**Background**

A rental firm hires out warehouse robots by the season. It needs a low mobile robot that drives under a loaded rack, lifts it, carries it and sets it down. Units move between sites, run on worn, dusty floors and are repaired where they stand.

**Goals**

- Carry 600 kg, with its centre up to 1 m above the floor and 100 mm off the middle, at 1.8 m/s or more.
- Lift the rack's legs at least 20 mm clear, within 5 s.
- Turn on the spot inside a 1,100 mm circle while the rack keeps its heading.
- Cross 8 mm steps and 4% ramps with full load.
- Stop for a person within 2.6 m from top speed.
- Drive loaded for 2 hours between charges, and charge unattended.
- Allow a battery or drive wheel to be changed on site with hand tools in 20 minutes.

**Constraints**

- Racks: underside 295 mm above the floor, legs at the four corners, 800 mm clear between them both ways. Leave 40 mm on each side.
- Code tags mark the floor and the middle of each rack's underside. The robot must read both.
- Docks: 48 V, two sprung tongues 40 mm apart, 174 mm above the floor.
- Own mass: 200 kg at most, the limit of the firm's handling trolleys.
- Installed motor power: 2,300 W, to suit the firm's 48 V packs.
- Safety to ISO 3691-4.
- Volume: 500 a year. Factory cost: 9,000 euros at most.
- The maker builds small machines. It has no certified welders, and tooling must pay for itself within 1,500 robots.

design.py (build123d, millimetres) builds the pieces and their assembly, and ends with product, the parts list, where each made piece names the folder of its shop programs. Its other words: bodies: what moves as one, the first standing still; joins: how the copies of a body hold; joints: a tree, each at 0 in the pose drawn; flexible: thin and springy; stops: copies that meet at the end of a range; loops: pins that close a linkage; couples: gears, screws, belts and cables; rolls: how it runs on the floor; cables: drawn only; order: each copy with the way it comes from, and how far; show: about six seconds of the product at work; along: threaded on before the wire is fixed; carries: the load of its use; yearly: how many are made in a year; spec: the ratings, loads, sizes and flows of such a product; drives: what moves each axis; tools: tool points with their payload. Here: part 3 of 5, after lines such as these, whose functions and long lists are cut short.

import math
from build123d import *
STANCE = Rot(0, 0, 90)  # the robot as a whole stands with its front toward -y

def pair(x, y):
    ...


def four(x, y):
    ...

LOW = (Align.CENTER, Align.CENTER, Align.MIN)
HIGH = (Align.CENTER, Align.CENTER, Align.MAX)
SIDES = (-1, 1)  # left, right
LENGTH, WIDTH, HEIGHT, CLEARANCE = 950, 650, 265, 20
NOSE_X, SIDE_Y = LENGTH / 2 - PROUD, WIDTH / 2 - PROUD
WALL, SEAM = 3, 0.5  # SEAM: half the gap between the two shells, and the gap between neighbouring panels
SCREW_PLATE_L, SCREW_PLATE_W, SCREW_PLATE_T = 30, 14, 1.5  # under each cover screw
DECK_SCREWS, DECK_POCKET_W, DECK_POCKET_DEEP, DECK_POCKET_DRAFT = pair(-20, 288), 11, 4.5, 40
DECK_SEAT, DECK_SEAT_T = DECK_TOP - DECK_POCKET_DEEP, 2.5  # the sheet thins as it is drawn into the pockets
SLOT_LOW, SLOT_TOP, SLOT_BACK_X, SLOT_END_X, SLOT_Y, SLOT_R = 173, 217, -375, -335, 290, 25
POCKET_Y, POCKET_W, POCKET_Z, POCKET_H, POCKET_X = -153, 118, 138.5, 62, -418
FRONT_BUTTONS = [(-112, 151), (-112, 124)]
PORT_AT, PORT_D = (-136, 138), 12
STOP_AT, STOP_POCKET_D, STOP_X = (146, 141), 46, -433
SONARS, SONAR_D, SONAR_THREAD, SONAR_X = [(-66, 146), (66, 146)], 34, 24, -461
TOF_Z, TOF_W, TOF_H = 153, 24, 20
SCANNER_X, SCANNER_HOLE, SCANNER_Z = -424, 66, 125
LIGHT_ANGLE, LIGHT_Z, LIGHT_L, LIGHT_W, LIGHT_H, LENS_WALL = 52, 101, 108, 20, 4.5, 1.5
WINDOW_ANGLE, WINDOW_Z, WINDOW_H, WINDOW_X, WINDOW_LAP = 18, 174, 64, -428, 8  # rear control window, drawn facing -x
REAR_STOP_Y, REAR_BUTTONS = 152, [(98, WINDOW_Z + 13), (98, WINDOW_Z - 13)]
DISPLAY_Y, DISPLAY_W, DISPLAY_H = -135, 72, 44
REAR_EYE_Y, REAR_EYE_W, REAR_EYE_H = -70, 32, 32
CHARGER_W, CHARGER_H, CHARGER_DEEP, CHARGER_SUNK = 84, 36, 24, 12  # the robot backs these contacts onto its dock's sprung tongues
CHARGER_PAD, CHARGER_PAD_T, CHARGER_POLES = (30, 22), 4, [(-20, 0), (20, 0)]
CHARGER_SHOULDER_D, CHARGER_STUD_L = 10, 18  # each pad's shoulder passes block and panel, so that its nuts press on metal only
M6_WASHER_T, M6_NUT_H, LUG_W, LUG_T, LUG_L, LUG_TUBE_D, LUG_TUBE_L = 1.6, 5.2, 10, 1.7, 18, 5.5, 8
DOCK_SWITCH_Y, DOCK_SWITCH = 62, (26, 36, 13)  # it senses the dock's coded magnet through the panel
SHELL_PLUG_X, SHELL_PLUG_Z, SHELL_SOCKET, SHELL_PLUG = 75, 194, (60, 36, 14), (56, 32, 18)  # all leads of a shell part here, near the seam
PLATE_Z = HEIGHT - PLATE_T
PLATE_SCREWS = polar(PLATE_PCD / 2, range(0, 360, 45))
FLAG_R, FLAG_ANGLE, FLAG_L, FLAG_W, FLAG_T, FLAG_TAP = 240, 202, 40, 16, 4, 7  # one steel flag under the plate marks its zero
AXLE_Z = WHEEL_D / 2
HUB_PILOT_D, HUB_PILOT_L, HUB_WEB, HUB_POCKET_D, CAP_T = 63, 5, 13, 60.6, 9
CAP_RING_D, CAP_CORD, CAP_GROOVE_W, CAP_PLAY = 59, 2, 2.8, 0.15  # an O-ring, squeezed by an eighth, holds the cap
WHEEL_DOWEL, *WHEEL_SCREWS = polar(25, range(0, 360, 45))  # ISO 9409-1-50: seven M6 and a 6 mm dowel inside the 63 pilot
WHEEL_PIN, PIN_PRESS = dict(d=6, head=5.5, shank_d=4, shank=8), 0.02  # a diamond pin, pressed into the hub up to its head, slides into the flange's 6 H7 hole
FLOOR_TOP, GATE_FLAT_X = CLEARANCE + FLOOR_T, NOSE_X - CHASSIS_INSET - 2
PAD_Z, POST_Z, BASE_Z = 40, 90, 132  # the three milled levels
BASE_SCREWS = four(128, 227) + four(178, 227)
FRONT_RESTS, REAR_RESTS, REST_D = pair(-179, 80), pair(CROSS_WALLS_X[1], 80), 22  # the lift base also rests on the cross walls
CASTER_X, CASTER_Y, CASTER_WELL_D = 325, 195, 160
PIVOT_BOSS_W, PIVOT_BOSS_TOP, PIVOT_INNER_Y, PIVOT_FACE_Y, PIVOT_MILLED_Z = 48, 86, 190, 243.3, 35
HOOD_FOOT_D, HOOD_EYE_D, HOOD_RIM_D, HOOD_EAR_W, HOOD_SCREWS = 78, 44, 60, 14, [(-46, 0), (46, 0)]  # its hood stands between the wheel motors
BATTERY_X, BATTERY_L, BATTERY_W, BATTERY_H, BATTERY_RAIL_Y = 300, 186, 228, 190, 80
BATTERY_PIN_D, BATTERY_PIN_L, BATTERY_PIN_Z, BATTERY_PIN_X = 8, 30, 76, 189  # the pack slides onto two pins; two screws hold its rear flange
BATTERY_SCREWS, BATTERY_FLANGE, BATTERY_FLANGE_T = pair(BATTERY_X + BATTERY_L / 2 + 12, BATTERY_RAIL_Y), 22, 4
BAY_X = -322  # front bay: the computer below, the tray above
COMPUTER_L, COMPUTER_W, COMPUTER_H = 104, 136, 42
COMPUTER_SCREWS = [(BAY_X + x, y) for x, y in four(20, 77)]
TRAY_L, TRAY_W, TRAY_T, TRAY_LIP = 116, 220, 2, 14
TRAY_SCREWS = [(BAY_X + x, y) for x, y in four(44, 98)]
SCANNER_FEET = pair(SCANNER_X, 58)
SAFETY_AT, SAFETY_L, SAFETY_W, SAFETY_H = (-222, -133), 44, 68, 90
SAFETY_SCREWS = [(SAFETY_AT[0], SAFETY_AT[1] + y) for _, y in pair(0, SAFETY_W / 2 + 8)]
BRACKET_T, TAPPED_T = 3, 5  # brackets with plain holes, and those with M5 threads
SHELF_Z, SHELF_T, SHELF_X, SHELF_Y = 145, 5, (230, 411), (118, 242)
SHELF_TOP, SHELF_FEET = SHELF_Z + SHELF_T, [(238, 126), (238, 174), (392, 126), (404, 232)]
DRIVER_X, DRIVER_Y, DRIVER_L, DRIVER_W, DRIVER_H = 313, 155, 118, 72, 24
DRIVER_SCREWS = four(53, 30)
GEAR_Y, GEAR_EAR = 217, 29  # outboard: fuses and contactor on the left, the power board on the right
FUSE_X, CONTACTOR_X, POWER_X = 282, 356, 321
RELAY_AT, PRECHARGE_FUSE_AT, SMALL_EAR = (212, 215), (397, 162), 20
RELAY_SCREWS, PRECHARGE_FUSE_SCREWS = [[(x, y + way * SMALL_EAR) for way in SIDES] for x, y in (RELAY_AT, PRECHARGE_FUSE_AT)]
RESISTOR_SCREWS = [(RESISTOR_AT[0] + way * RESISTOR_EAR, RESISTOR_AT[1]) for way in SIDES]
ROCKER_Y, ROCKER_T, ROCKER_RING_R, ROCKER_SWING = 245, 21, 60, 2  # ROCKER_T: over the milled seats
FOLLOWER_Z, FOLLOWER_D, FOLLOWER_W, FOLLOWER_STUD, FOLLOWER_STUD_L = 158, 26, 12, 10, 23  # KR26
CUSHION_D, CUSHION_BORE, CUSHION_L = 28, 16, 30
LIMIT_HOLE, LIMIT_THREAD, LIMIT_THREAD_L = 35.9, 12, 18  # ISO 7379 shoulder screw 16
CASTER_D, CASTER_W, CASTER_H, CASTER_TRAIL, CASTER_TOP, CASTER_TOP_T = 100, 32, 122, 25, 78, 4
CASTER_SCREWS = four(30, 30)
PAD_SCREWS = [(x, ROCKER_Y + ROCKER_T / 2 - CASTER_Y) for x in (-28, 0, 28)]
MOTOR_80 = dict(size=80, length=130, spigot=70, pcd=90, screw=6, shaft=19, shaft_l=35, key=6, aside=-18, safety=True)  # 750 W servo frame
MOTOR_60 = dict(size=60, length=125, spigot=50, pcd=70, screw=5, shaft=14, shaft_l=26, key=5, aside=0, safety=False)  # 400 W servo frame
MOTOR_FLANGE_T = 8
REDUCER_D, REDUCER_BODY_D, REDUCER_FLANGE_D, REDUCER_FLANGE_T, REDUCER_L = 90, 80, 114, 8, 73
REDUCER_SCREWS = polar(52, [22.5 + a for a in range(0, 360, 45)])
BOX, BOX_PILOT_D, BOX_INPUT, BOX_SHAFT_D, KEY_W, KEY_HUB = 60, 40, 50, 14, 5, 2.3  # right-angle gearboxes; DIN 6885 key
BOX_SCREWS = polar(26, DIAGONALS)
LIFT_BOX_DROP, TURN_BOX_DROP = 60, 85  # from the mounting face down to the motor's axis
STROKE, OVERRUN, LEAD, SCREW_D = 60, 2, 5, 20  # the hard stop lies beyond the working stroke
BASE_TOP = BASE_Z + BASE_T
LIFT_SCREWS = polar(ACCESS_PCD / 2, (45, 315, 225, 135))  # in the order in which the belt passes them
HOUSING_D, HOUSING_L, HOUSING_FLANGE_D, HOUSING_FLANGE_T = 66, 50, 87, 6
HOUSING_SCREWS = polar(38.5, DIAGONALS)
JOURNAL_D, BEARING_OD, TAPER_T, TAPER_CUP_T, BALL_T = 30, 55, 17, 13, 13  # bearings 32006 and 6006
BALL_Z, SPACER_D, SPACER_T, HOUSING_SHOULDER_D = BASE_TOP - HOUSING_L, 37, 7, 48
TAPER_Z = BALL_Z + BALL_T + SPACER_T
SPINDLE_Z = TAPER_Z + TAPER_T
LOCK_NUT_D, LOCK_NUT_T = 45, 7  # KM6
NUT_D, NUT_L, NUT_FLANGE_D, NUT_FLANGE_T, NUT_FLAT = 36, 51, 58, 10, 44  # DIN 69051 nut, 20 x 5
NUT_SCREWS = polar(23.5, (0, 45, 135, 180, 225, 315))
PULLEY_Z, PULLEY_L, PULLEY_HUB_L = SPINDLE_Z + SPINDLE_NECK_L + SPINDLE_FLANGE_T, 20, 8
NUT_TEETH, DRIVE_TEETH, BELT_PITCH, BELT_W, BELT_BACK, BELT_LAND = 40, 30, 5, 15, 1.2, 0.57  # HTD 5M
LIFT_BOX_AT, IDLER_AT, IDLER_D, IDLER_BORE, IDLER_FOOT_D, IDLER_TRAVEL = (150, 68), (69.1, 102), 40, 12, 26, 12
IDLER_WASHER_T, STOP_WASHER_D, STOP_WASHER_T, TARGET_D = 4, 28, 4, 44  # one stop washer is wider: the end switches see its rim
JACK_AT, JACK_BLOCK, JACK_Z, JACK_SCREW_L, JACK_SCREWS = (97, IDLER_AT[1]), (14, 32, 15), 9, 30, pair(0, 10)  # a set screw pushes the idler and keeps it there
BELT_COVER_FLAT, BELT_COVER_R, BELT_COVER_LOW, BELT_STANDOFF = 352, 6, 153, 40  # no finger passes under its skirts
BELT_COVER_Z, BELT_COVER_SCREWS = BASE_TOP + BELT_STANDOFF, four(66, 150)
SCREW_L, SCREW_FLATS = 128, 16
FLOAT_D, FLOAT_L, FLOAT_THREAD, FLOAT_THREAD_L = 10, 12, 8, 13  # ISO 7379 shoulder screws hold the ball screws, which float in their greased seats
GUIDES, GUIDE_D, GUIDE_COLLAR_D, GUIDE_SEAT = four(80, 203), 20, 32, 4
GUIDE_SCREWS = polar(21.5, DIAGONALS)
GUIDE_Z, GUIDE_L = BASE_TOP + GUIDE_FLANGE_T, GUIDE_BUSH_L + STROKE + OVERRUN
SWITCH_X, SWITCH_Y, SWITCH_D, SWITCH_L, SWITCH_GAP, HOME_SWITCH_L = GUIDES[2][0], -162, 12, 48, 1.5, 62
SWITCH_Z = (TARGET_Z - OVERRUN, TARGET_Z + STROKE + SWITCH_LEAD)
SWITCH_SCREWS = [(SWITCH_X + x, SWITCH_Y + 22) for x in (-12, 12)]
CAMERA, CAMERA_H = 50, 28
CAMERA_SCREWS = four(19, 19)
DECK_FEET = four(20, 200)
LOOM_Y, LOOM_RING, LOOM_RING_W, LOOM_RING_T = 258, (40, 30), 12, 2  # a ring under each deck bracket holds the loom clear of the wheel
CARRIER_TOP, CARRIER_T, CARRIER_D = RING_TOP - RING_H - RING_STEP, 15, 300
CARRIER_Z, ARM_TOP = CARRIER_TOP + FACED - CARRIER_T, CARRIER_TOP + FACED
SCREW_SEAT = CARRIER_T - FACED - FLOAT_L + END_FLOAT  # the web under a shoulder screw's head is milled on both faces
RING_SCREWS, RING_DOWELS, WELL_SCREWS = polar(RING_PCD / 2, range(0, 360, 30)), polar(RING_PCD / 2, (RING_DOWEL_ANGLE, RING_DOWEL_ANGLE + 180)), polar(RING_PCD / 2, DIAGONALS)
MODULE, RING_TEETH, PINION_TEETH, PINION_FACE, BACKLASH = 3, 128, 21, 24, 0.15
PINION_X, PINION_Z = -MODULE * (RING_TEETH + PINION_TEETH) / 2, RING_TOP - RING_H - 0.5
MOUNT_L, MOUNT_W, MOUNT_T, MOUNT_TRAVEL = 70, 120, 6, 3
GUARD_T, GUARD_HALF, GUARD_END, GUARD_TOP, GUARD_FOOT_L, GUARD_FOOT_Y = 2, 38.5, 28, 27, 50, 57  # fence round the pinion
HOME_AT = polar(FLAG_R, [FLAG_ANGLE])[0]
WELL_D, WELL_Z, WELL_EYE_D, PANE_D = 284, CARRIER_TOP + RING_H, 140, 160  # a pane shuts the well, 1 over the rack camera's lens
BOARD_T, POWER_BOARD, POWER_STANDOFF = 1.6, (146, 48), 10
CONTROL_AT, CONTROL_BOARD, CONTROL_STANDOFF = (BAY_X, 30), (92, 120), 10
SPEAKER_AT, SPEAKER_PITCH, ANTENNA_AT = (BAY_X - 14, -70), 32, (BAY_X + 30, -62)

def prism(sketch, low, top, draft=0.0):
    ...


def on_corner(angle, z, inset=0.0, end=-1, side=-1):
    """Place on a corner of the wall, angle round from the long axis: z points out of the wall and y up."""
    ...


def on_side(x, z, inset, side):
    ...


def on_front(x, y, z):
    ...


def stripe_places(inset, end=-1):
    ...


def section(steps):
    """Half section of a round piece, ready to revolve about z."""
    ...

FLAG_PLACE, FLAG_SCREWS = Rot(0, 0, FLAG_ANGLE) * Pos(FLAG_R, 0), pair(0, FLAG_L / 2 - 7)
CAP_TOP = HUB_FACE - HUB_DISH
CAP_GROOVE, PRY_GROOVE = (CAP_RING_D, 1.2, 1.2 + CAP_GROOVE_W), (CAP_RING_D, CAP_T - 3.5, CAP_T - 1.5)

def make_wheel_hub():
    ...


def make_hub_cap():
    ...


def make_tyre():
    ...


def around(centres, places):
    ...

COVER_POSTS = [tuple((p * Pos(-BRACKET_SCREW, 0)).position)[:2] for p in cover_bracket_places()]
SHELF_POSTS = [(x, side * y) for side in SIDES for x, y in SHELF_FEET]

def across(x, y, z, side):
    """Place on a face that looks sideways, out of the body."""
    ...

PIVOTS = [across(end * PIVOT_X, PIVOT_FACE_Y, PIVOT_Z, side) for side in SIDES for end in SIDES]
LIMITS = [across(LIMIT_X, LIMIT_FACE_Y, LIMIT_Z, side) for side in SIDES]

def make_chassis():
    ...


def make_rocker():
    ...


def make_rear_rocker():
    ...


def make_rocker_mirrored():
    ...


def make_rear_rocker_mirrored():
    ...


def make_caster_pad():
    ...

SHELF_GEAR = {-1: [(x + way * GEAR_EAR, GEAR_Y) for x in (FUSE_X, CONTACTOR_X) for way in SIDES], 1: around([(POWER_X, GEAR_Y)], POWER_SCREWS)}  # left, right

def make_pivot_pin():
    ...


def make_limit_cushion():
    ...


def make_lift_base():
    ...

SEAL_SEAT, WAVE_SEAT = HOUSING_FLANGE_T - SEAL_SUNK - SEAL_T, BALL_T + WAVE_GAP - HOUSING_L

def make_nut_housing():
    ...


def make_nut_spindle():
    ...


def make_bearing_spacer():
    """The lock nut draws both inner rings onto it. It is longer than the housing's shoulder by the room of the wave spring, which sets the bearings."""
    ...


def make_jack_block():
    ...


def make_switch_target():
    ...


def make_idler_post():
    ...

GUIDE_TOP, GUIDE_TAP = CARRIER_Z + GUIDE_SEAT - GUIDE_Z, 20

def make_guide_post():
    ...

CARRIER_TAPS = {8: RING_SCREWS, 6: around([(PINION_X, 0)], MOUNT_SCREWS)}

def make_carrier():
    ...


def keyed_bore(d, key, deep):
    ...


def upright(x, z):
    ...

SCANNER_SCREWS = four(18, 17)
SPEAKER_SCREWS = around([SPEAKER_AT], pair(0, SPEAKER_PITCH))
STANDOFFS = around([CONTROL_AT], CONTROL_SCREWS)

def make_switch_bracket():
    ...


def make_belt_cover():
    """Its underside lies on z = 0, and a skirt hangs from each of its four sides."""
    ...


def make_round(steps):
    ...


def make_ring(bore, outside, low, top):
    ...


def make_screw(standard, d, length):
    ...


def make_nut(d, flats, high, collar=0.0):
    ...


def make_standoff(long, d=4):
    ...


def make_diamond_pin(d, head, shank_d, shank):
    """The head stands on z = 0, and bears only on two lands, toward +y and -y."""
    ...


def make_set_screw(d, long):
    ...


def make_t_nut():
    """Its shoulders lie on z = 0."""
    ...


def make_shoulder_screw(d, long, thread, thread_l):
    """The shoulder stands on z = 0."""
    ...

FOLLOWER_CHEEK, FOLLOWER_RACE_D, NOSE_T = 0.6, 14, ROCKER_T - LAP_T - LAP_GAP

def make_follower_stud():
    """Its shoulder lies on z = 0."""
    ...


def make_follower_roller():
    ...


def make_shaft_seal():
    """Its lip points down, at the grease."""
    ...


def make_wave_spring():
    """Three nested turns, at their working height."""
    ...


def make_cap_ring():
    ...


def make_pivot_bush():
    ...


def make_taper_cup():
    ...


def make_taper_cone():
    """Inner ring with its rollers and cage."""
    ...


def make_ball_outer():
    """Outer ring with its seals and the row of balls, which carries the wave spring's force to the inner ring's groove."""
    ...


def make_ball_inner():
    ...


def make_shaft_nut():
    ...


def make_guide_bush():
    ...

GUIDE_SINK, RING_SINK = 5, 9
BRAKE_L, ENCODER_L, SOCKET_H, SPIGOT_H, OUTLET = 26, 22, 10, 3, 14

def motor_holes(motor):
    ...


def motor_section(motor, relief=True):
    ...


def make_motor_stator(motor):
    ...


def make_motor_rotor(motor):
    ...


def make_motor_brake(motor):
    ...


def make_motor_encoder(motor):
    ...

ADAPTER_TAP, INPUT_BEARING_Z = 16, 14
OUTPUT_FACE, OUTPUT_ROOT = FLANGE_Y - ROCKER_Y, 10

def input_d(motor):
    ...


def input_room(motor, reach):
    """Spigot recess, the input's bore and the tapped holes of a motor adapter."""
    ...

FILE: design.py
def make_reducer_input(motor, reach):
    with BuildPart() as sleeve:
        revolve(section([(0, SPIGOT_H + 2), (input_d(motor), SPIGOT_H + 2), (input_d(motor), reach - 0.1), (0, reach - 0.1)]), Axis.Z)
        with Locations((0, 0, INPUT_BEARING_Z)):  # its bearing
            Cylinder((input_d(motor) + 8) / 2, 8)
        extrude(keyed_bore(motor["shaft"] + 0.02, motor["key"] + 0.02, KEY_HUB), motor["shaft_l"] + 1, mode=Mode.SUBTRACT)
    return sleeve.part


def make_wheel_reducer():
    """The flange's seat lies on z = 0."""
    nose = OUTPUT_FACE - HUB_PILOT_L - 2
    with BuildPart() as case:
        revolve(section([(0, 20 - REDUCER_L), (REDUCER_BODY_D, 20 - REDUCER_L, 1), (REDUCER_BODY_D, -REDUCER_FLANGE_T), (REDUCER_FLANGE_D, -REDUCER_FLANGE_T), (REDUCER_FLANGE_D, 0), (REDUCER_D, 0), (REDUCER_D, nose, 1),
                         (HUB_PILOT_D + 0.1, nose), (HUB_PILOT_D + 0.1, OUTPUT_ROOT - 0.1), (0, OUTPUT_ROOT - 0.1)]), Axis.Z)
        add(prism(motor_section(MOTOR_80, False), -REDUCER_L, 20 - REDUCER_L))
        with Locations((0, 0, -REDUCER_L)):
            add(input_room(MOTOR_80, REDUCER_L + OUTPUT_ROOT), mode=Mode.SUBTRACT)
        with Locations(*REDUCER_SCREWS):
            Hole(5.5 / 2, REDUCER_FLANGE_T)
    return case.part


def make_wheel_flange():
    with BuildPart() as flange:
        revolve(section([(0, OUTPUT_ROOT), (HUB_PILOT_D, OUTPUT_ROOT), (HUB_PILOT_D, OUTPUT_FACE, 0.5), (0, OUTPUT_FACE)]), Axis.Z)
        with Locations(*[(x, y, OUTPUT_FACE) for x, y in WHEEL_SCREWS]):
            Hole(6 / 2, 15)
        with Locations((*WHEEL_DOWEL, OUTPUT_FACE)):
            Hole(6 / 2, 6)
    return flange.part


BOX_JOURNAL_D, BOX_PILOT_H = 20, 4
BOX_REACH = BOX_INPUT - BOX_JOURNAL_D / 2


def box_motor(drop, sockets=(0, 0, -1)):
    """The motor's place on a right-angle gearbox."""
    return Plane((BOX_INPUT, 0, -drop), sockets, (-1, 0, 0)).location


def make_gearbox(drop):
    """The mounting face lies on z = 0, and the motor goes on toward +x."""
    with BuildPart() as case:
        add(prism(motor_section(MOTOR_60, False), -drop - BOX / 2, 0))
        Cylinder(BOX_PILOT_D / 2, BOX_PILOT_H, align=LOW)
        with Locations(box_motor(drop)):
            Box(BOX - 1, BOX - 1, BOX_INPUT - BOX / 2 + 5, align=LOW)
            add(input_room(MOTOR_60, BOX_INPUT), mode=Mode.SUBTRACT)
        Hole((BOX_JOURNAL_D + 0.1) / 2, drop + 20.1)
        with Locations(*BOX_SCREWS):
            Hole(5 / 2, 14)
    return case.part


def make_gearbox_output(drop, shoulder, hub):
    """The key lies toward +x; the shaft ends just inside the hub that it carries."""
    end = shoulder + hub - 0.5
    with BuildPart() as shaft:
        revolve(section([(0, -drop - 20), (BOX_JOURNAL_D, -drop - 20), (BOX_JOURNAL_D, shoulder), (BOX_SHAFT_D, shoulder), (BOX_SHAFT_D, end, 0.5), (0, end)]), Axis.Z)
        with BuildSketch(Plane.YZ):
            with Locations((0, shoulder + hub / 2)):
                SlotOverall(hub - 4, KEY_W, rotation=90)
        extrude(amount=BOX_SHAFT_D / 2 + 2)
        with Locations((0, 0, end)):
            Hole(6 / 2, 14)
    return shaft.part


# ======== Bought: ball screws and the belt drive
def make_ball_screw():
    """The top end lies on z = 0; the ball track is left plain."""
    with BuildPart() as screw:
        revolve(section([(0, -SCREW_L), (SCREW_D, -SCREW_L, 1), (SCREW_D, 0, 0.5), (0, 0)]), Axis.Z)
        with Locations(*pair(0, SCREW_FLATS)):
            Box(SCREW_D, SCREW_FLATS, SCREW_SEAT + 2, align=HIGH, mode=Mode.SUBTRACT)
        Hole(FLOAT_THREAD / 2, GUIDE_TAP)
    return screw.part


def make_ball_nut():
    with BuildPart() as nut:
        Cylinder(NUT_FLANGE_D / 2, NUT_FLANGE_T, align=LOW)
        Box(NUT_FLANGE_D, NUT_FLAT, NUT_FLANGE_T, align=LOW, mode=Mode.INTERSECT)
        Cylinder(NUT_D / 2, NUT_L - NUT_FLANGE_T, align=HIGH)
        Hole((SCREW_D + 0.06) / 2)
        with Locations(*NUT_SCREWS):
            Hole(6.6 / 2, NUT_FLANGE_T)
    return nut.part


def pitch_radius(teeth):
    return teeth * BELT_PITCH / (2 * math.pi)


def pulley_rim(teeth, flange_d):
    """Teeth between two flanges, with a groove on +x."""
    tip_r = pitch_radius(teeth) - BELT_LAND
    with BuildPart() as rim:
        with BuildSketch():
            Circle(tip_r)
            with PolarLocations(tip_r, teeth):
                SlotOverall(4.3, 3.25, mode=Mode.SUBTRACT)
        extrude(amount=PULLEY_L)
        with Locations((0, 0, 0), (0, 0, PULLEY_L - 1.5)):
            Cylinder(flange_d / 2, 1.5, align=LOW)
    return rim.part


def make_nut_pulley():
    with BuildPart() as pulley:
        add(pulley_rim(NUT_TEETH, 68))
        Hole((NUT_D + 0.03) / 2)
        with Locations(*NUT_SCREWS):
            Hole(6.6 / 2)
    return pulley.part


def make_drive_pulley():
    with BuildPart() as pulley:
        add(pulley_rim(DRIVE_TEETH, 51))
        Cylinder(33 / 2, PULLEY_HUB_L, align=HIGH)
        extrude(keyed_bore(BOX_SHAFT_D + 0.02, KEY_W + 0.02, KEY_HUB), PULLEY_L, both=True, mode=Mode.SUBTRACT)
    return pulley.part


def make_idler_roller():
    return make_round([(18.1, 0.5), (IDLER_D, 0.5, 0.5), (IDLER_D, PULLEY_L - 0.5, 0.5), (18.1, PULLEY_L - 0.5)])


# centre and pitch radius of each wheel, clockwise from the drive pulley; the idler runs on the belt's back
BELT_WHEELS = [(LIFT_BOX_AT, pitch_radius(DRIVE_TEETH)), *[(at, pitch_radius(NUT_TEETH)) for at in LIFT_SCREWS[1:] + LIFT_SCREWS[:1]], (IDLER_AT, -IDLER_D / 2 - BELT_BACK)]


def belt_legs():
    """For each wheel: centre, radius, the way that the belt's back faces as it arrives, and the lengths of its wrap and of the run after it."""
    runs = []
    for (here, r), (there, next_r) in zip(BELT_WHEELS, BELT_WHEELS[1:] + BELT_WHEELS[:1]):
        span = math.dist(here, there)
        runs.append((math.atan2(there[1] - here[1], there[0] - here[0]) + math.acos((r - next_r) / span), math.sqrt(span ** 2 - (r - next_r) ** 2)))
    return [(at, r, arrive, abs(r) * (math.copysign(1, r) * (arrive - leave) % math.tau), run) for (at, r), (arrive, _), (leave, run) in zip(BELT_WHEELS, runs[-1:] + runs, runs)]


BELT_LEGS = belt_legs()
BELT_L = sum(wrap + run for *_, wrap, run in BELT_LEGS)
BELT_TEETH = round(BELT_L / BELT_PITCH)
BELT_STARTS = [sum(wrap + run for *_, wrap, run in BELT_LEGS[:k]) for k in range(len(BELT_LEGS))]
FIRST_TOOTH = BELT_LEGS[0][1] * (BELT_LEGS[0][2] % (math.tau / DRIVE_TEETH))

def belt_point(along, out):
    """The point that lies so far along the pitch line and so far outside it."""
    along %= BELT_L
    start, ((x, y), r, arrive, wrap, _) = [leg for leg in zip(BELT_STARTS, BELT_LEGS) if leg[0] <= along][-1]
    facing, straight = arrive - min(along - start, wrap) / r, max(along - start - wrap, 0)
    return x + (r + out) * math.cos(facing) + straight * math.sin(facing), y + (r + out) * math.sin(facing) - straight * math.cos(facing)


def pulley_turn(at):
    """How far the nut pulley at this place is turned, so that its grooves take the belt's teeth."""
    start, (_, r, arrive, wrap, _) = next(leg for leg in zip(BELT_STARTS, BELT_LEGS) if leg[1][0] == at)
    tooth = wrap / 2 + (FIRST_TOOTH - start - wrap / 2) % (BELT_L / BELT_TEETH)
    return math.degrees(arrive - tooth / r) % (360 / NUT_TEETH)


def make_belt():
    tooth = [(-1.55, 0), (-1.3, 1.1), (-0.6, 1.9), (0.6, 1.9), (1.3, 1.1), (1.55, 0)]
    inside = [belt_point(FIRST_TOOTH + k * BELT_L / BELT_TEETH + u, -BELT_LAND - deep) for k in range(BELT_TEETH) for u, deep in tooth]
    with BuildPart() as belt:
        with BuildLine() as back:
            for start, (*_, wrap, run) in zip(BELT_STARTS, BELT_LEGS):
                arrive, middle, leave, end = [belt_point(start + along, BELT_BACK) for along in (0, wrap / 2, wrap, wrap + run)]
                ThreePointArc(arrive, middle, leave)
                Line(leave, end)
        extrude(Face(back.wire(), [Wire.make_polygon(inside)]), BELT_W, dir=(0, 0, 1))
    return belt.part


# ======== Bought: casters, drawn with the top of the plate on z = 0 and the wheel trailing toward +x
CASTER_AXLE_Z, RACE_H = CASTER_D / 2 - CASTER_H, 14


def make_caster_top():
    with BuildPart() as top:
        with BuildSketch():
            RectangleRounded(CASTER_TOP, CASTER_TOP, 8)
            with Locations(*CASTER_SCREWS):
                Circle(9 / 2, mode=Mode.SUBTRACT)
        extrude(amount=-CASTER_TOP_T)
        Cylinder(27, RACE_H - 0.1, align=HIGH)
        Cylinder(8, RACE_H + 6, align=HIGH)
    return top.part


def make_caster_fork():
    with BuildPart() as fork:
        with BuildSketch(Plane.XZ):
            Polygon((-18, -RACE_H), (20, -RACE_H), (CASTER_TRAIL + 10, CASTER_AXLE_Z), (CASTER_TRAIL + 6, CASTER_AXLE_Z - 11), (CASTER_TRAIL - 8, CASTER_AXLE_Z - 11), (-18, -RACE_H - 10), align=None)
        extrude(amount=CASTER_W / 2 + 4.5, both=True)
        Box(CASTER_WELL_D, CASTER_W + 1, 2 * CASTER_H, mode=Mode.SUBTRACT)
        with Locations((0, 0, -RACE_H)):
            Cylinder(27, 6, align=HIGH)
        Hole(16.1 / 2, RACE_H + 6)
        with Locations((CASTER_TRAIL, 0, CASTER_AXLE_Z)):
            Cylinder(5, CASTER_W + 12, rotation=(90, 0, 0))
    return fork.part


def make_caster_wheel():
    half = CASTER_W / 2
    return make_round([(10.1, -half), (24, -half), (26, 2 - half), (76, 2 - half), (78, -half), (CASTER_D, -half, 2.5), (CASTER_D, half, 2.5), (78, half), (76, half - 2), (26, half - 2), (24, half), (10.1, half)])


# ======== Bought: supply and electronics
EAR_T, PLUG_H = 3, 10
DRIVER_FACE = dict(encoder_a=27, motor_a=10, encoder_b=-10, motor_b=-27)  # across the front
DRIVER_PORTS = {"plus": (48, -15), "minus": (-2, -15), "spare": (-53, 18), **dict(zip(("link plus", "link minus", "logic", "bus", "safety"), [(-41, 24 - 12 * k) for k in range(5)]))}  # on top
COMPUTER_PORTS = dict(zip(("antenna", "bus", "scanner", "supply", "service", "display", "rear", "rack", "floor"), range(-56, 57, 14)))  # across the back
SAFETY_PORTS = dict(zip(("front shell", "supply", "scanner", "rear shell", "control", "right driver", "left driver", "contactor", "charge relay"), [(x, y) for x in (-14, 0, 14) for y in (-22, 0, 22)]))  # on top
SPEED_PORTS = [(SAFETY_L / 2, 26, z) for z in (64, 80)]  # left and right wheel encoder, at the back over the cross wall
BATTERY_PLUG_AT, BATTERY_PLUG_L = (0, 178), 36
GEAR_CASE, CONTACTOR_H, FUSE_H, STUD_H, STUD_X = (46, 44), 58, 22, 10, 13
RELAY_CASE, PRECHARGE_FUSE_CASE, SMALL_STUD_X = (28, 28, 28), (28, 16, 18), 8
FUSE_BRANCHES = {"power board": (0, 0), "charge": (-STUD_X, 16)}  # studs of the 5 A and the 25 A fuse


def cased(size, ears, hole, ports=()):
    """A case that stands on z = 0, with a screw ear at each of ears and a socket (place, length, width) for each of ports."""
    long, wide, high = size
    with BuildPart() as case:
        with BuildSketch():
            RectangleRounded(long, wide, 4)
        extrude(amount=high)
        chamfer(case.edges().group_by(Axis.Z)[-1], 1)
        with BuildSketch():
            for x, y in ears:
                root = (0, y) if abs(x) > long / 2 else (x, 0)
                SlotCenterPoint(((root[0] + x) / 2, (root[1] + y) / 2), (x, y), 2.5 * hole)
            with Locations(*ears):
                Circle(hole / 2, mode=Mode.SUBTRACT)
        extrude(amount=EAR_T)
        for place, port_l, port_w in ports:
            with Locations(place):
                Box(port_l, port_w, PLUG_H, align=LOW)
    return case.part


def make_battery():
    with BuildPart() as pack:
        with BuildSketch():
            RectangleRounded(BATTERY_L, BATTERY_W, 6)
        extrude(amount=BATTERY_H)
        with Locations((BATTERY_L / 2, 0)):
            Box(2 * BATTERY_FLANGE, 2 * BATTERY_RAIL_Y + BATTERY_FLANGE, BATTERY_FLANGE_T, align=LOW)
        with Locations(*[(x - BATTERY_X, y) for x, y in BATTERY_SCREWS]):
            Hole(7 / 2, BATTERY_FLANGE_T)
        with Locations(*[Location((-BATTERY_L / 2, y, BATTERY_PIN_Z - PAD_Z), (0, -90, 0)) for _, y in REAR_RESTS]):
            CounterSinkHole((BATTERY_PIN_D + 0.4) / 2, BATTERY_PIN_D, 16, 90)
        with Locations((30, 0, BATTERY_H)):  # grip
            Box(44, 120, 18, align=HIGH, mode=Mode.SUBTRACT)
            Box(14, 120, 6, align=HIGH)
        with Locations(across(BATTERY_PLUG_AT[0], BATTERY_W / 2, BATTERY_PLUG_AT[1], -1)):
            Box(37.2, 16.2, 12, align=HIGH, mode=Mode.SUBTRACT)
    return pack.part


def make_loom_ring():
    """The face that sticks lies on z = 0, and the loom runs along x."""
    wide, high = LOOM_RING
    with BuildPart() as ring:
        with BuildSketch(Plane.YZ):
            with Locations((0, -high / 2 - LOOM_RING_T)):
                RectangleRounded(wide + 2 * LOOM_RING_T, high + 2 * LOOM_RING_T, 2 + LOOM_RING_T)
                RectangleRounded(wide, high, 2, mode=Mode.SUBTRACT)
        extrude(amount=LOOM_RING_W / 2, both=True)
    return ring.part


def make_battery_plug():
    with BuildPart() as plug:
        with BuildSketch(Plane.XY.offset(-12)):
            RectangleRounded(37, 16, 2)
        extrude(amount=BATTERY_PLUG_L)
    return plug.part


def make_servo_driver():
    with BuildPart() as driver:
        with BuildSketch():
            RectangleRounded(DRIVER_L, DRIVER_W, 2)
            with Locations(*DRIVER_SCREWS):
                Circle(4.5 / 2, mode=Mode.SUBTRACT)
        extrude(amount=DRIVER_H)
        with Locations(*[(x, y, DRIVER_H) for x, y in DRIVER_PORTS.values()]):
            Box(10, 11, PLUG_H, align=LOW)
        with Locations(*[(-DRIVER_L / 2, y, DRIVER_H / 2) for y in DRIVER_FACE.values()]):
            Box(PLUG_H, 13, 13, align=(Align.MAX, Align.CENTER, Align.CENTER))
    return driver.part


def make_safety_controller():
    ports = [((x, y, SAFETY_H), 10, 18) for x, y in SAFETY_PORTS.values()] + [(Location(at, (0, 90, 0)), 12, 7) for at in SPEED_PORTS]
    return cased((SAFETY_L, SAFETY_W, SAFETY_H), [(0, y - SAFETY_AT[1]) for _, y in SAFETY_SCREWS], 5.5, ports)


def make_shell_socket():
    """The face that sticks to the wall lies on z = 0."""
    with BuildPart() as socket:
        with BuildSketch():
            RectangleRounded(*SHELL_SOCKET[:2], 2)
        extrude(amount=SHELL_SOCKET[2])
        with Locations((0, 0, SHELL_SOCKET[2])):
            Box(SHELL_PLUG[0] - 6, SHELL_PLUG[1] - 6, 8, align=HIGH, mode=Mode.SUBTRACT)
    return socket.part


def make_shell_plug():
    with BuildPart() as plug:
        with BuildSketch():
            RectangleRounded(*SHELL_PLUG[:2], 2)
        extrude(amount=SHELL_PLUG[2])
        Box(SHELL_PLUG[0] - 6.2, SHELL_PLUG[1] - 6.2, 7.5, align=HIGH)
    return plug.part


def make_computer():
    ports = [(Location((COMPUTER_L / 2, y, COMPUTER_H / 2 - 4), (0, 90, 0)), 12, 11) for y in COMPUTER_PORTS.values()]
    with BuildPart() as computer:
        add(cased((COMPUTER_L, COMPUTER_W, COMPUTER_H), [(x - BAY_X, y) for x, y in COMPUTER_SCREWS], 5.5, ports))
        with Locations((0, 0, COMPUTER_H)), GridLocations(0, 10, 1, 12):  # cooling fins
            Box(COMPUTER_L, 5, 8, align=HIGH, mode=Mode.SUBTRACT)
    return computer.part


def make_studded(size, ear=GEAR_EAR, stud_x=STUD_X, stud_d=6):
    """Contactor, relay or fuse holder: a case with two terminal studs."""
    with BuildPart() as case:
        add(cased(size, [(way * ear, 0) for way in SIDES], 4.5))
        with Locations(*[(way * stud_x, 0, size[2]) for way in SIDES]):
            Cylinder(stud_d, STUD_H / 2, align=LOW)
            Cylinder(stud_d / 2, STUD_H, align=LOW)
    return case.part


def make_fuse_block():
    with BuildPart() as block:
        add(make_studded((*GEAR_CASE, FUSE_H)))
        with Locations(*[(x, y, FUSE_H) for x, y in FUSE_BRANCHES.values()]):
            Cylinder(2, STUD_H, align=LOW)
    return block.part


def make_speaker():
    with BuildPart() as speaker:
        add(cased((50, 50, 24), pair(0, SPEAKER_PITCH), 4.5))
        with Locations((0, 0, 24)):
            Cone(8, 21, 6, align=HIGH, mode=Mode.SUBTRACT)
    return speaker.part


def make_antenna():
    with BuildPart() as antenna:
        with BuildSketch():
            SlotOverall(64, 24, rotation=90)
        extrude(amount=44, taper=8)
    return antenna.part


def make_code_camera():
    """Looks along +z; its socket faces +x."""
    with BuildPart() as camera:
        with BuildSketch():
            RectangleRounded(CAMERA, CAMERA, 4)
        extrude(amount=CAMERA_H)
        with Locations((0, 0, CAMERA_H)):  # lens in a ring light
            Cylinder(21, 2, align=HIGH, mode=Mode.SUBTRACT)
            Cylinder(8, 2, align=HIGH)
        with Locations(upright(CAMERA / 2, CAMERA_H / 2)):
            Cylinder(6, SOCKET_H, align=LOW)
        with Locations(*CAMERA_SCREWS):
            Hole(4 / 2, 12)
    return camera.part


SCANNER_BASE, SCANNER_BASE_H = 56, SLOT_LOW - WALL - 1 - SCANNER_Z


def make_scanner():
    """Its socket faces +y."""
    top = SLOT_TOP - 4 - SCANNER_Z
    with BuildPart() as scanner:
        with BuildSketch():
            RectangleRounded(SCANNER_BASE, SCANNER_BASE, 6)
        extrude(amount=SCANNER_BASE_H)
        revolve(section([(0, SCANNER_BASE_H), (60, SCANNER_BASE_H), (60, SCANNER_BASE_H + 10), (58, SCANNER_BASE_H + 10), (52, top - 6), (54, top - 6), (54, top, 1.5), (0, top)]), Axis.Z)
        with Locations(across(0, SCANNER_BASE / 2, 16, 1)):
            Cylinder(6, SOCKET_H, align=LOW)
        with Locations(*SCANNER_SCREWS):
            Hole(4 / 2, 10)
    return scanner.part


def make_proximity_switch(long):
    """The sensing face lies on z = 0."""
    return make_round([(0, -long), (SWITCH_D - 2, -long, 1), (SWITCH_D - 2, 4 - long), (SWITCH_D, 4 - long), (SWITCH_D, 0, 0.5), (0, 0)])


# ======== Bought: what the panels carry, drawn with the panel's face on z = 0
STOP_DEEP, BUTTON_DEEP, SONAR_DEEP, PORT_DEEP, TOF_DEEP, UNIT_DEEP = 47, 26, 26, 16, 7, 18


def make_stop_body():
    return make_round([(0, -13), (22, -13), (22, 0), (29.5, 0), (29.5, 11, 1), (18.3, 11), (18.3, 5), (0, 5)])


def make_stop_head():
    with BuildPart() as head:
        with Locations((0, 0, 39)):
            Cylinder(20, 19, align=HIGH)
            fillet(head.edges().group_by(Axis.Z)[-1], 9)
            fillet(head.edges().group_by(Axis.Z)[0], 1.5)
            Cylinder(9.1, 29, align=HIGH)
    return head.part


def make_stop_contacts():
    with BuildPart() as contacts:
        with Locations((0, 0, -13)):
            Box(29.5, 29.5, 6, align=HIGH)
            with GridLocations(10, 0, 2, 1):
                Box(9.7, 38, STOP_DEEP - 13, align=HIGH)
    return contacts.part


def make_push_button():
    return make_round([(0, -BUTTON_DEEP), (14, -BUTTON_DEEP), (14, -15), (16, -15), (16, 0), (18, 0), (18, 2, 0.8), (12.4, 2), (12.4, 1), (12, 1), (12, 2.3, 0.2), (0, 2.3)])


def make_service_port():
    return make_round([(0, -PORT_DEEP), (PORT_D, -PORT_DEEP), (PORT_D, 0), (16, 0), (16, 3, 0.6), (8, 3), (8, -4), (0, -4)])


def make_sonar():
    return make_round([(0, -SONAR_DEEP), (SONAR_THREAD, -SONAR_DEEP, 1), (SONAR_THREAD, 0), (SONAR_D, 0), (SONAR_D, 4, 1), (SONAR_D - 8, 4), (SONAR_D - 10, 2.5), (0, 2.5)])


def make_depth_sensor():
    """Its flange lies behind the wall, on z = 0."""
    with BuildPart() as sensor:
        with BuildSketch():
            RectangleRounded(TOF_W - 0.4, TOF_H - 0.4, 2)
        extrude(amount=WALL - 0.5)
        Box(TOF_W + 8, TOF_H + 8, TOF_DEEP, align=HIGH)
        with Locations((0, 0, WALL - 0.5)), GridLocations(10, 0, 2, 1):
            Hole(3, 0.6)
    return sensor.part


CHARGER_PAD_Z = CHARGER_DEEP - CHARGER_SUNK - CHARGER_PAD_T
CHARGER_SHOULDER_L = CHARGER_PAD_Z + WALL


def make_charger():
    """The pads lie deep in two funnels."""
    with BuildPart() as block:
        with BuildSketch():
            RectangleRounded(CHARGER_W, CHARGER_H, 3)
        extrude(amount=CHARGER_DEEP)
        with BuildSketch(Plane.XY.offset(CHARGER_PAD_Z)), Locations(*CHARGER_POLES):
            Rectangle(*CHARGER_PAD)
        extrude(amount=CHARGER_DEEP - CHARGER_PAD_Z, taper=-9, mode=Mode.SUBTRACT)
        with Locations(*CHARGER_POLES):
            Hole((CHARGER_SHOULDER_D + 0.2) / 2)
    return block.part


def make_charging_pad():
    """A wide washer seats on its shoulder and holds the block to the panel; the cable's lug lies between two nuts on its stud."""
    with BuildPart() as pad:
        Box(CHARGER_PAD[0] - 0.2, CHARGER_PAD[1] - 0.2, CHARGER_PAD_T, align=LOW)
        Cylinder(CHARGER_SHOULDER_D / 2, CHARGER_SHOULDER_L, align=HIGH)
        Cylinder(6 / 2, CHARGER_SHOULDER_L + CHARGER_STUD_L, align=HIGH)
    return pad.part


def make_cable_lug():
    """Its palm lies on z = 0, and the wire leaves along +x."""
    with BuildPart() as lug:
        with BuildSketch():
            Circle(LUG_W / 2)
            Rectangle(LUG_L - LUG_TUBE_L + 2, LUG_W - 2, align=(Align.MIN, Align.CENTER))
            Circle(6.4 / 2, mode=Mode.SUBTRACT)
        extrude(amount=LUG_T)
        with Locations(upright(LUG_L, LUG_TUBE_D / 2 + 0.2)):
            Cylinder(LUG_TUBE_D / 2, LUG_TUBE_L, align=HIGH)
            Cylinder((LUG_TUBE_D - LUG_T) / 2, LUG_TUBE_L - 1, align=HIGH, mode=Mode.SUBTRACT)
    return lug.part


def make_spring_washer():
    """DIN 127 B for M6, pressed flat."""
    with BuildPart() as washer:
        add(make_ring(6.8, 11.8, 0, M6_WASHER_T))
        with Locations(Location((0, 0, M6_WASHER_T / 2), (30, 0, 0))):
            Box(7, 0.4, 4 * M6_WASHER_T, align=(Align.MIN, Align.CENTER, Align.CENTER), mode=Mode.SUBTRACT)
    return washer.part


def make_dock_switch():
    """The face that sticks to the panel lies on z = 0."""
    with BuildPart() as switch:
        with BuildSketch():
            RectangleRounded(*DOCK_SWITCH[:2], 3)
        extrude(amount=DOCK_SWITCH[2])
    return switch.part


def make_panel_unit(wide, high, lenses=0):
    """Display or camera in a bezel."""
    with BuildPart() as unit:
        with BuildSketch():
            RectangleRounded(wide + 8, high + 8, 3)
        extrude(amount=2.5)
        with BuildSketch():
            RectangleRounded(wide - 0.5, high - 0.5, 2)
        extrude(amount=-UNIT_DEEP)
        with Locations((0, 0, 2.5)):
            Box(wide - 6, high - 6, 0.6, align=HIGH, mode=Mode.SUBTRACT)
            if lenses:
                with GridLocations(wide / (lenses + 0.5), 0, lenses, 1):
                    Hole(7, 2)
    return unit.part


# ======== Places
HERE, ABOUT, DOWN = Location(), Rot(0, 0, 180), Rot(180, 0, 0)
SHELLS = (HERE, ABOUT)  # front, rear


def at_level(places, z, turn=HERE):
    return [Pos(x, y, z) * turn for x, y in places]


def on_each(places, pattern, z=0.0, turn=HERE):
    return [place * spot for place in places for spot in at_level(pattern, z, turn)]


def shifted(places, z, turn=HERE):
    return on_each(places, [(0, 0)], z, turn)


AXLES = [across(0, ROCKER_Y, AXLE_Z, side) for side in SIDES]
WHEELS, WHEEL_MOTORS = shifted(AXLES, OUTPUT_FACE), shifted(AXLES, -REDUCER_L)
BEAMS = [Plane.XZ.offset(y).location for y in (ROCKER_Y, -ROCKER_Y - ROCKER_T)]
FOLLOWERS = [across(0, ROCKER_Y + NOSE_T, FOLLOWER_Z, side) for side in SIDES]
CASTERS = at_level(four(CASTER_X, CASTER_Y), CASTER_H)
PADS = [place * turn for place, turn in zip(CASTERS, 2 * (ABOUT, HERE))]
NUT_UNITS = [Pos(*at) * Rot(0, 0, pulley_turn(at)) for at in LIFT_SCREWS]
LIFT_BOX, TURN_BOX = Pos(*LIFT_BOX_AT, BASE_Z) * Rot(0, 0, -90), Pos(PINION_X, 0, CARRIER_TOP) * Rot(0, 0, 90)
LIFT_MOTOR, TURN_MOTOR = LIFT_BOX * box_motor(LIFT_BOX_DROP, (0, -1, 0)), TURN_BOX * box_motor(TURN_BOX_DROP)
SMALL_MOTORS = [LIFT_MOTOR, TURN_MOTOR]
END_SWITCHES = [across(SWITCH_X, GUIDES[1][1] - TARGET_D / 2 - SWITCH_GAP, z, -1) for z in SWITCH_Z]
HOME_SWITCH, FLAG = Pos(*HOME_AT, PLATE_Z - FLAG_T - SWITCH_GAP), Pos(0, 0, PLATE_Z) * FLAG_PLACE * DOWN
STOP_WASHERS = at_level(GUIDES, GUIDE_Z - GUIDE_L, DOWN)
JACK = Location((IDLER_AT[0] + IDLER_FOOT_D / 2, IDLER_AT[1], BASE_TOP + JACK_Z), (0, 90, 0))  # where the set screw bears on the idler's post
CAMERAS = [Pos(0, 0, BASE_Z) * Rot(0, 180, 0), Pos(0, 0, CARRIER_TOP) * ABOUT]  # floor, rack
SCANNER_MOUNT = Pos(SCANNER_X, 0, POST_Z) * Rot(0, 0, 90)
SCANNER = Pos(SCANNER_X, 0, SCANNER_Z) * Rot(0, 0, -90)
TRAY_TOP, POWER_Z, CONTROL_Z = POST_Z + TRAY_T, SHELF_TOP + POWER_STANDOFF, POST_Z + CONTROL_STANDOFF
SHELVES = [Pos(0, 0, SHELF_TOP) * DOWN, Pos(0, 0, SHELF_Z)]
DRIVERS = at_level(pair(DRIVER_X, DRIVER_Y), SHELF_TOP)
FUSE, CONTACTOR, POWER = Pos(FUSE_X, -GEAR_Y, SHELF_TOP), Pos(CONTACTOR_X, -GEAR_Y, SHELF_TOP), Pos(POWER_X, GEAR_Y, POWER_Z)
RELAY, PRECHARGE_FUSE = [Pos(x, side * y, SHELF_TOP) * Rot(0, 0, 90) for side, (x, y) in zip(SIDES, (RELAY_AT, PRECHARGE_FUSE_AT))]
BATTERY = Pos(BATTERY_X, 0, PAD_Z)
BATTERY_PLUG = BATTERY * across(BATTERY_PLUG_AT[0], BATTERY_W / 2, BATTERY_PLUG_AT[1], -1)
LIGHTS = [on_corner(LIGHT_ANGLE, LIGHT_Z, side=side) for side in SIDES]
STOPS = [on_front(STOP_X, *STOP_AT), ABOUT * on_front(WINDOW_X, REAR_STOP_Y, WINDOW_Z)]
BUTTONS = [on_front(POCKET_X, *at) for at in FRONT_BUTTONS] + [ABOUT * on_front(WINDOW_X, *at) for at in REAR_BUTTONS]
PORT, SONAR_PLACES = on_front(POCKET_X, *PORT_AT), [on_front(SONAR_X, *at) for at in SONARS]
DEPTH_SENSOR = on_front(WALL + 0.25 - NOSE_X, 0, TOF_Z)
DISPLAY, REAR_EYE, CHARGER = [ABOUT * on_front(WINDOW_X, y, WINDOW_Z) for y in (DISPLAY_Y, REAR_EYE_Y, 0)]
CHARGER_STUDS, DOCK = on_each([CHARGER], CHARGER_POLES, -WALL, DOWN), ABOUT * on_front(WINDOW_X + WALL, DOCK_SWITCH_Y, WINDOW_Z) * DOWN
LUGS = shifted(CHARGER_STUDS, M6_WASHER_T + M6_NUT_H, Rot(0, 0, -90))
SHELL_SOCKETS = [on_side(end * SHELL_PLUG_X, SHELL_PLUG_Z, WALL, -1) * DOWN for end in SIDES]
SIDE_PLATES, CORNER_PLATES = stripe_places(WALL)[:2] + stripe_places(WALL, 1)[:2], stripe_places(0)[2:] + stripe_places(WALL, 1)[2:]
COVER_SCREWS = shifted(SIDE_PLATES + CORNER_PLATES, SCREW_PLATE_T)

# name: standard, thread, length, places
SCREWS = {
    "Reducer screw": ("ISO4762", 5, 20, on_each(AXLES, REDUCER_SCREWS, -REDUCER_FLANGE_T, DOWN)),
    "Wheel motor screw": ("ISO4762", 6, 20, on_each(WHEEL_MOTORS, motor_holes(MOTOR_80), -MOTOR_FLANGE_T, DOWN)),
    "Wheel screw": ("ISO4762", 6, 25, on_each(WHEELS, WHEEL_SCREWS, HUB_WEB)),
    "Pad screw": ("ISO10642", 8, 25, on_each(PADS, PAD_SCREWS, 0.2, DOWN)),
    "Caster screw": ("ISO4762", 8, 12, on_each(CASTERS, CASTER_SCREWS, -CASTER_TOP_T, DOWN)),
    "Base screw": ("ISO4762", 8, 25, at_level(BASE_SCREWS, BASE_TOP)),
    "Housing screw": ("ISO4762", 5, 16, at_level(around(LIFT_SCREWS, HOUSING_SCREWS), BASE_TOP + HOUSING_FLANGE_T)),
    "Ball nut screw": ("ISO4762", 6, 40, on_each(NUT_UNITS, NUT_SCREWS, PULLEY_Z + PULLEY_L + NUT_FLANGE_T)),
    "Guide bush screw": ("ISO4762", 5, 12, at_level(around(GUIDES, GUIDE_SCREWS), GUIDE_Z - GUIDE_SINK)),
    "Carrier screw": ("ISO4762", 10, 25, at_level(GUIDES, ARM_TOP)),
    "Stop washer screw": ("ISO4762", 10, 16, shifted(STOP_WASHERS, STOP_WASHER_T)),
    "Lift gearbox screw": ("ISO4762", 5, 20, at_level(around([LIFT_BOX_AT], BOX_SCREWS), BASE_TOP)),
    "Small motor screw": ("ISO4762", 5, 20, on_each(SMALL_MOTORS, motor_holes(MOTOR_60), -MOTOR_FLANGE_T, DOWN)),
    "Shaft end screw": ("ISO7380", 6, 12, [Pos(*LIFT_BOX_AT, PULLEY_Z + PULLEY_L + 1.6), Pos(PINION_X, 0, PINION_Z + PINION_FACE + 1.6)]),
    "Idler bolt": ("ISO4762", 8, 60, [Pos(*IDLER_AT, PULLEY_Z + PULLEY_L + IDLER_WASHER_T)]),
    "Jack block screw": ("ISO4762", 5, 25, at_level(around([JACK_AT], JACK_SCREWS), BASE_Z, DOWN)),
    "Belt cover screw": ("ISO7380", 4, 8, at_level(BELT_COVER_SCREWS, BELT_COVER_Z + WALL)),
    "Switch bracket screw": ("ISO4762", 5, 12, at_level(SWITCH_SCREWS, BASE_Z - BRACKET_T, DOWN)),
    "Floor camera screw": ("ISO4762", 4, 20, at_level(CAMERA_SCREWS, BASE_TOP)),
    "Hood screw": ("ISO7380", 4, 12, at_level(HOOD_SCREWS, FLOOR_TOP + WALL)),
    "Rack camera screw": ("ISO4762", 4, 25, at_level(CAMERA_SCREWS, CARRIER_Z, DOWN)),
    "Ring screw": ("ISO4762", 8, 35, at_level(RING_SCREWS, WELL_Z - RING_SINK)),
    "Turn gearbox screw": ("ISO10642", 5, 16, at_level(around([(PINION_X, 0)], BOX_SCREWS), CARRIER_TOP + MOUNT_T - 0.1)),
    "Turn mount screw": ("ISO4762", 6, 20, at_level(CARRIER_TAPS[6], CARRIER_TOP + MOUNT_T + GUARD_T)),
    "Well screw": ("ISO7380", 4, 12, at_level(WELL_SCREWS, WELL_Z + WALL)),
    "Plate screw": ("ISO10642", 8, 30, at_level(PLATE_SCREWS, HEIGHT - 0.2)),
    "Flag screw": ("ISO10642", 4, 10, on_each([FLAG], FLAG_SCREWS, FLAG_T - 0.1)),
    "Deck bracket screw": ("ISO4762", 6, 16, at_level(DECK_FEET, BASE_TOP + TAPPED_T)),
    "Cover bracket screw": ("ISO4762", 6, 16, at_level(COVER_POSTS, POST_Z + TAPPED_T)),
    "Cover screw": ("ISO7380", 5, 16, COVER_SCREWS),
    "Deck screw": ("ISO7380", 5, 10, on_each(SHELLS, DECK_SCREWS, DECK_SEAT)),
    "Scanner screw": ("ISO4762", 4, 10, on_each([SCANNER], SCANNER_SCREWS, -BRACKET_T, DOWN)),
    "Scanner bracket screw": ("ISO4762", 6, 16, at_level(SCANNER_FEET, POST_Z + BRACKET_T + 1.6)),
    "Battery screw": ("ISO4762", 6, 12, at_level(BATTERY_SCREWS, PAD_Z + BATTERY_FLANGE_T)),
    "Tray screw": ("ISO4762", 6, 12, at_level(TRAY_SCREWS, TRAY_TOP)),
    "Shelf screw": ("ISO7380", 6, 16, at_level(SHELF_POSTS, SHELF_TOP)),
    "Unit screw": ("ISO4762", 5, 12, at_level(COMPUTER_SCREWS + SAFETY_SCREWS + RESISTOR_SCREWS, PAD_Z + EAR_T)),
    "Driver screw": ("ISO4762", 4, 30, on_each(DRIVERS, DRIVER_SCREWS, DRIVER_H)),
    "Switchgear screw": ("ISO4762", 4, 8, at_level([(x, -y) for x, y in SHELF_GEAR[-1] + RELAY_SCREWS] + PRECHARGE_FUSE_SCREWS, SHELF_TOP + EAR_T)),
    "Speaker screw": ("ISO4762", 4, 8, at_level(SPEAKER_SCREWS, TRAY_TOP + EAR_T)),
    "Power board screw": ("ISO7380", 4, 6, at_level(SHELF_GEAR[1], POWER_Z + BOARD_T)),
    "Control board screw": ("ISO7380", 3, 6, at_level(STANDOFFS, CONTROL_Z + BOARD_T)),
}


def placed(piece, places):
    return [STANCE * place * piece for place in places]


def screws(name):
    *size, places = SCREWS[name]
    return placed(make_screw(*size), places)


if __name__ == "__main__":
    switch_reach = SWITCH_Y - END_SWITCHES[0].position.Y
    assembly = Compound(children=[
        STANCE * make_chassis(),  # Chassis-1
        STANCE * BEAMS[0] * make_rocker(),  # Rocker-1
        STANCE * BEAMS[1] * make_rocker_mirrored(),  # Rocker mirrored-1
        STANCE * BEAMS[0] * make_rear_rocker(),  # Rear rocker-1
        STANCE * BEAMS[1] * make_rear_rocker_mirrored(),  # Rear rocker mirrored-1
        *placed(make_pivot_bush(), [pivot * Pos(0, 0, y - PIVOT_FACE_Y) * turn for pivot in PIVOTS for y, turn in ((ROCKER_Y, DOWN), (ROCKER_Y + ROCKER_T, HERE))]),  # Pivot bush
        *placed(make_pivot_pin(), PIVOTS),  # Pivot pin
        *placed(make_follower_stud(), FOLLOWERS),  # Follower stud
        *placed(make_follower_roller(), FOLLOWERS),  # Follower roller
        *placed(make_ring(10.5, 20, 0, 2), shifted(FOLLOWERS, -NOSE_T, DOWN)),  # Follower washer
        *placed(make_nut(FOLLOWER_STUD, 17, 8), shifted(FOLLOWERS, -NOSE_T - 2, DOWN)),  # Follower nut
        *placed(make_limit_cushion(), LIMITS),  # Limit cushion
        *placed(make_shoulder_screw(CUSHION_BORE, CUSHION_L, LIMIT_THREAD, LIMIT_THREAD_L), LIMITS),  # Shoulder screw

        *placed(make_caster_pad(), PADS),  # Caster pad
        *placed(make_caster_top(), CASTERS),  # Caster top
        *placed(make_caster_fork(), CASTERS),  # Caster fork
        *placed(make_caster_wheel(), on_each(CASTERS, [(CASTER_TRAIL, 0)], CASTER_AXLE_Z, Rot(90, 0, 0))),  # Caster wheel
        *placed(make_wheel_reducer(), AXLES),  # Wheel reducer
        *placed(make_reducer_input(MOTOR_80, REDUCER_L + OUTPUT_ROOT), WHEEL_MOTORS),  # Wheel reducer input
        *placed(make_wheel_flange(), AXLES),  # Wheel reducer flange
        *placed(make_motor_stator(MOTOR_80), WHEEL_MOTORS),  # Wheel motor stator
        *placed(make_motor_rotor(MOTOR_80), WHEEL_MOTORS),  # Wheel motor rotor
        *placed(make_motor_brake(MOTOR_80), WHEEL_MOTORS),  # Wheel motor brake
        *placed(make_motor_encoder(MOTOR_80), WHEEL_MOTORS),  # Wheel motor encoder
        *placed(make_diamond_pin(**WHEEL_PIN), on_each(WHEELS, [WHEEL_DOWEL], 0, DOWN)),  # Wheel dowel
        *placed(make_wheel_hub(), WHEELS),  # Wheel hub
        *placed(make_tyre(), WHEELS),  # Tyre
        *placed(make_hub_cap(), shifted(WHEELS, CAP_TOP - CAP_T)),  # Hub cap
        *placed(make_cap_ring(), shifted(WHEELS, CAP_TOP - CAP_T + CAP_GROOVE[1] + CAP_GROOVE_W / 2)),  # Cap O-ring
        STANCE * Pos(0, 0, BASE_Z) * make_lift_base(),  # Lift base-1
        *placed(make_nut_housing(), at_level(LIFT_SCREWS, BASE_TOP)),  # Nut housing
        *placed(make_taper_cup(), shifted(NUT_UNITS, TAPER_Z)),  # Taper bearing cup
        *placed(make_taper_cone(), shifted(NUT_UNITS, TAPER_Z)),  # Taper bearing cone
        *placed(make_ball_outer(), shifted(NUT_UNITS, BALL_Z)),  # Ball bearing outer ring
        *placed(make_ball_inner(), shifted(NUT_UNITS, BALL_Z)),  # Ball bearing inner ring
        *placed(make_bearing_spacer(), shifted(NUT_UNITS, BALL_Z + BALL_T)),  # Bearing spacer
        *placed(make_wave_spring(), shifted(NUT_UNITS, BALL_Z + BALL_T)),  # Wave spring washer
        *placed(make_shaft_seal(), shifted(NUT_UNITS, BASE_TOP + SEAL_SEAT)),  # Spindle seal
        *placed(make_nut_spindle(), shifted(NUT_UNITS, SPINDLE_Z)),  # Nut spindle
        *placed(make_shaft_nut(), shifted(NUT_UNITS, BALL_Z - LOCK_NUT_T)),  # Spindle lock nut
        *placed(make_nut_pulley(), shifted(NUT_UNITS, PULLEY_Z)),  # Nut pulley
        *placed(make_ball_nut(), shifted(NUT_UNITS, PULLEY_Z + PULLEY_L)),  # Ball nut
        *placed(make_ball_screw(), at_level(LIFT_SCREWS, CARRIER_Z + SCREW_SEAT)),  # Ball screw
        *placed(make_shoulder_screw(FLOAT_D, FLOAT_L, FLOAT_THREAD, FLOAT_THREAD_L), at_level(LIFT_SCREWS, CARRIER_Z + SCREW_SEAT)),  # Floating screw
        STANCE * LIFT_BOX * make_gearbox(LIFT_BOX_DROP),  # Lift gearbox-1
        STANCE * LIFT_MOTOR * make_reducer_input(MOTOR_60, BOX_REACH),  # Lift gearbox input-1
        STANCE * Pos(*LIFT_BOX_AT, BASE_Z) * make_gearbox_output(LIFT_BOX_DROP, PULLEY_Z - PULLEY_HUB_L - BASE_Z, PULLEY_HUB_L + PULLEY_L),  # Lift gearbox output-1
        STANCE * Pos(*LIFT_BOX_AT, PULLEY_Z) * make_drive_pulley(),  # Drive pulley-1
        *placed(make_motor_stator(MOTOR_60), SMALL_MOTORS),  # Small motor stator
        *placed(make_motor_rotor(MOTOR_60), SMALL_MOTORS),  # Small motor rotor
        *placed(make_motor_brake(MOTOR_60), SMALL_MOTORS),  # Small motor brake
        *placed(make_motor_encoder(MOTOR_60), SMALL_MOTORS),  # Small motor encoder
        *placed(make_ring(6.4, 18, 0, 1.6), shifted(SCREWS["Shaft end screw"][3], -1.6)),  # Shaft end washer
        STANCE * Pos(0, 0, PULLEY_Z + (PULLEY_L - BELT_W) / 2) * make_belt(),  # Lift belt-1
        STANCE * Pos(*IDLER_AT, BASE_TOP) * make_idler_post(),  # Idler post-1
        STANCE * Pos(*IDLER_AT, PULLEY_Z) * make_ring(IDLER_BORE, 18, 0, PULLEY_L),  # Idler sleeve-1
        STANCE * Pos(*IDLER_AT, PULLEY_Z) * make_idler_roller(),  # Idler roller-1
        STANCE * Pos(*IDLER_AT, PULLEY_Z + PULLEY_L) * make_ring(8.4, 21, 0, IDLER_WASHER_T),  # Idler cap washer-1
        STANCE * Pos(*IDLER_AT, BASE_Z) * make_t_nut(),  # Idler nut-1
        STANCE * Pos(*JACK_AT, BASE_TOP) * make_jack_block(),  # Jack block-1
        STANCE * JACK * Pos(0, 0, JACK_SCREW_L) * make_set_screw(6, JACK_SCREW_L),  # Jack screw-1
        STANCE * JACK * Pos(0, 0, JACK_AT[0] + JACK_BLOCK[0] / 2 - JACK.position.X) * make_nut(6, 10, 3),  # Jack nut-1
        *placed(make_standoff(BELT_STANDOFF), at_level(BELT_COVER_SCREWS, BASE_TOP)),  # Belt cover standoff
        STANCE * Pos(0, 0, BELT_COVER_Z) * make_belt_cover(),  # Belt cover-1
        *placed(make_guide_bush(), at_level(GUIDES, BASE_TOP)),  # Guide bush
        *placed(make_guide_post(), at_level(GUIDES, GUIDE_Z)),  # Guide post
        *placed(make_ring(10.5, STOP_WASHER_D, 0, STOP_WASHER_T), STOP_WASHERS[:2] + STOP_WASHERS[3:]),  # Stop washer
        STANCE * STOP_WASHERS[2] * make_switch_target(),  # Switch target-1
        STANCE * Pos(SWITCH_X, SWITCH_Y, BASE_Z) * Rot(0, 0, 90) * make_switch_bracket(),  # Switch bracket-1
        *placed(make_proximity_switch(SWITCH_L), END_SWITCHES),  # End switch
        STANCE * HOME_SWITCH * make_proximity_switch(HOME_SWITCH_L),  # Home switch-1
        *placed(make_nut(SWITCH_D, 17, 4), shifted(END_SWITCHES, -switch_reach) + shifted(END_SWITCHES, -switch_reach - BRACKET_T - 4) + [Pos(*HOME_AT, z) for z in (CARRIER_TOP, CARRIER_Z - 4)]),  # Switch nut
        STANCE * Pos(0, 0, CARRIER_Z) * make_carrier(),  # Carrier-1
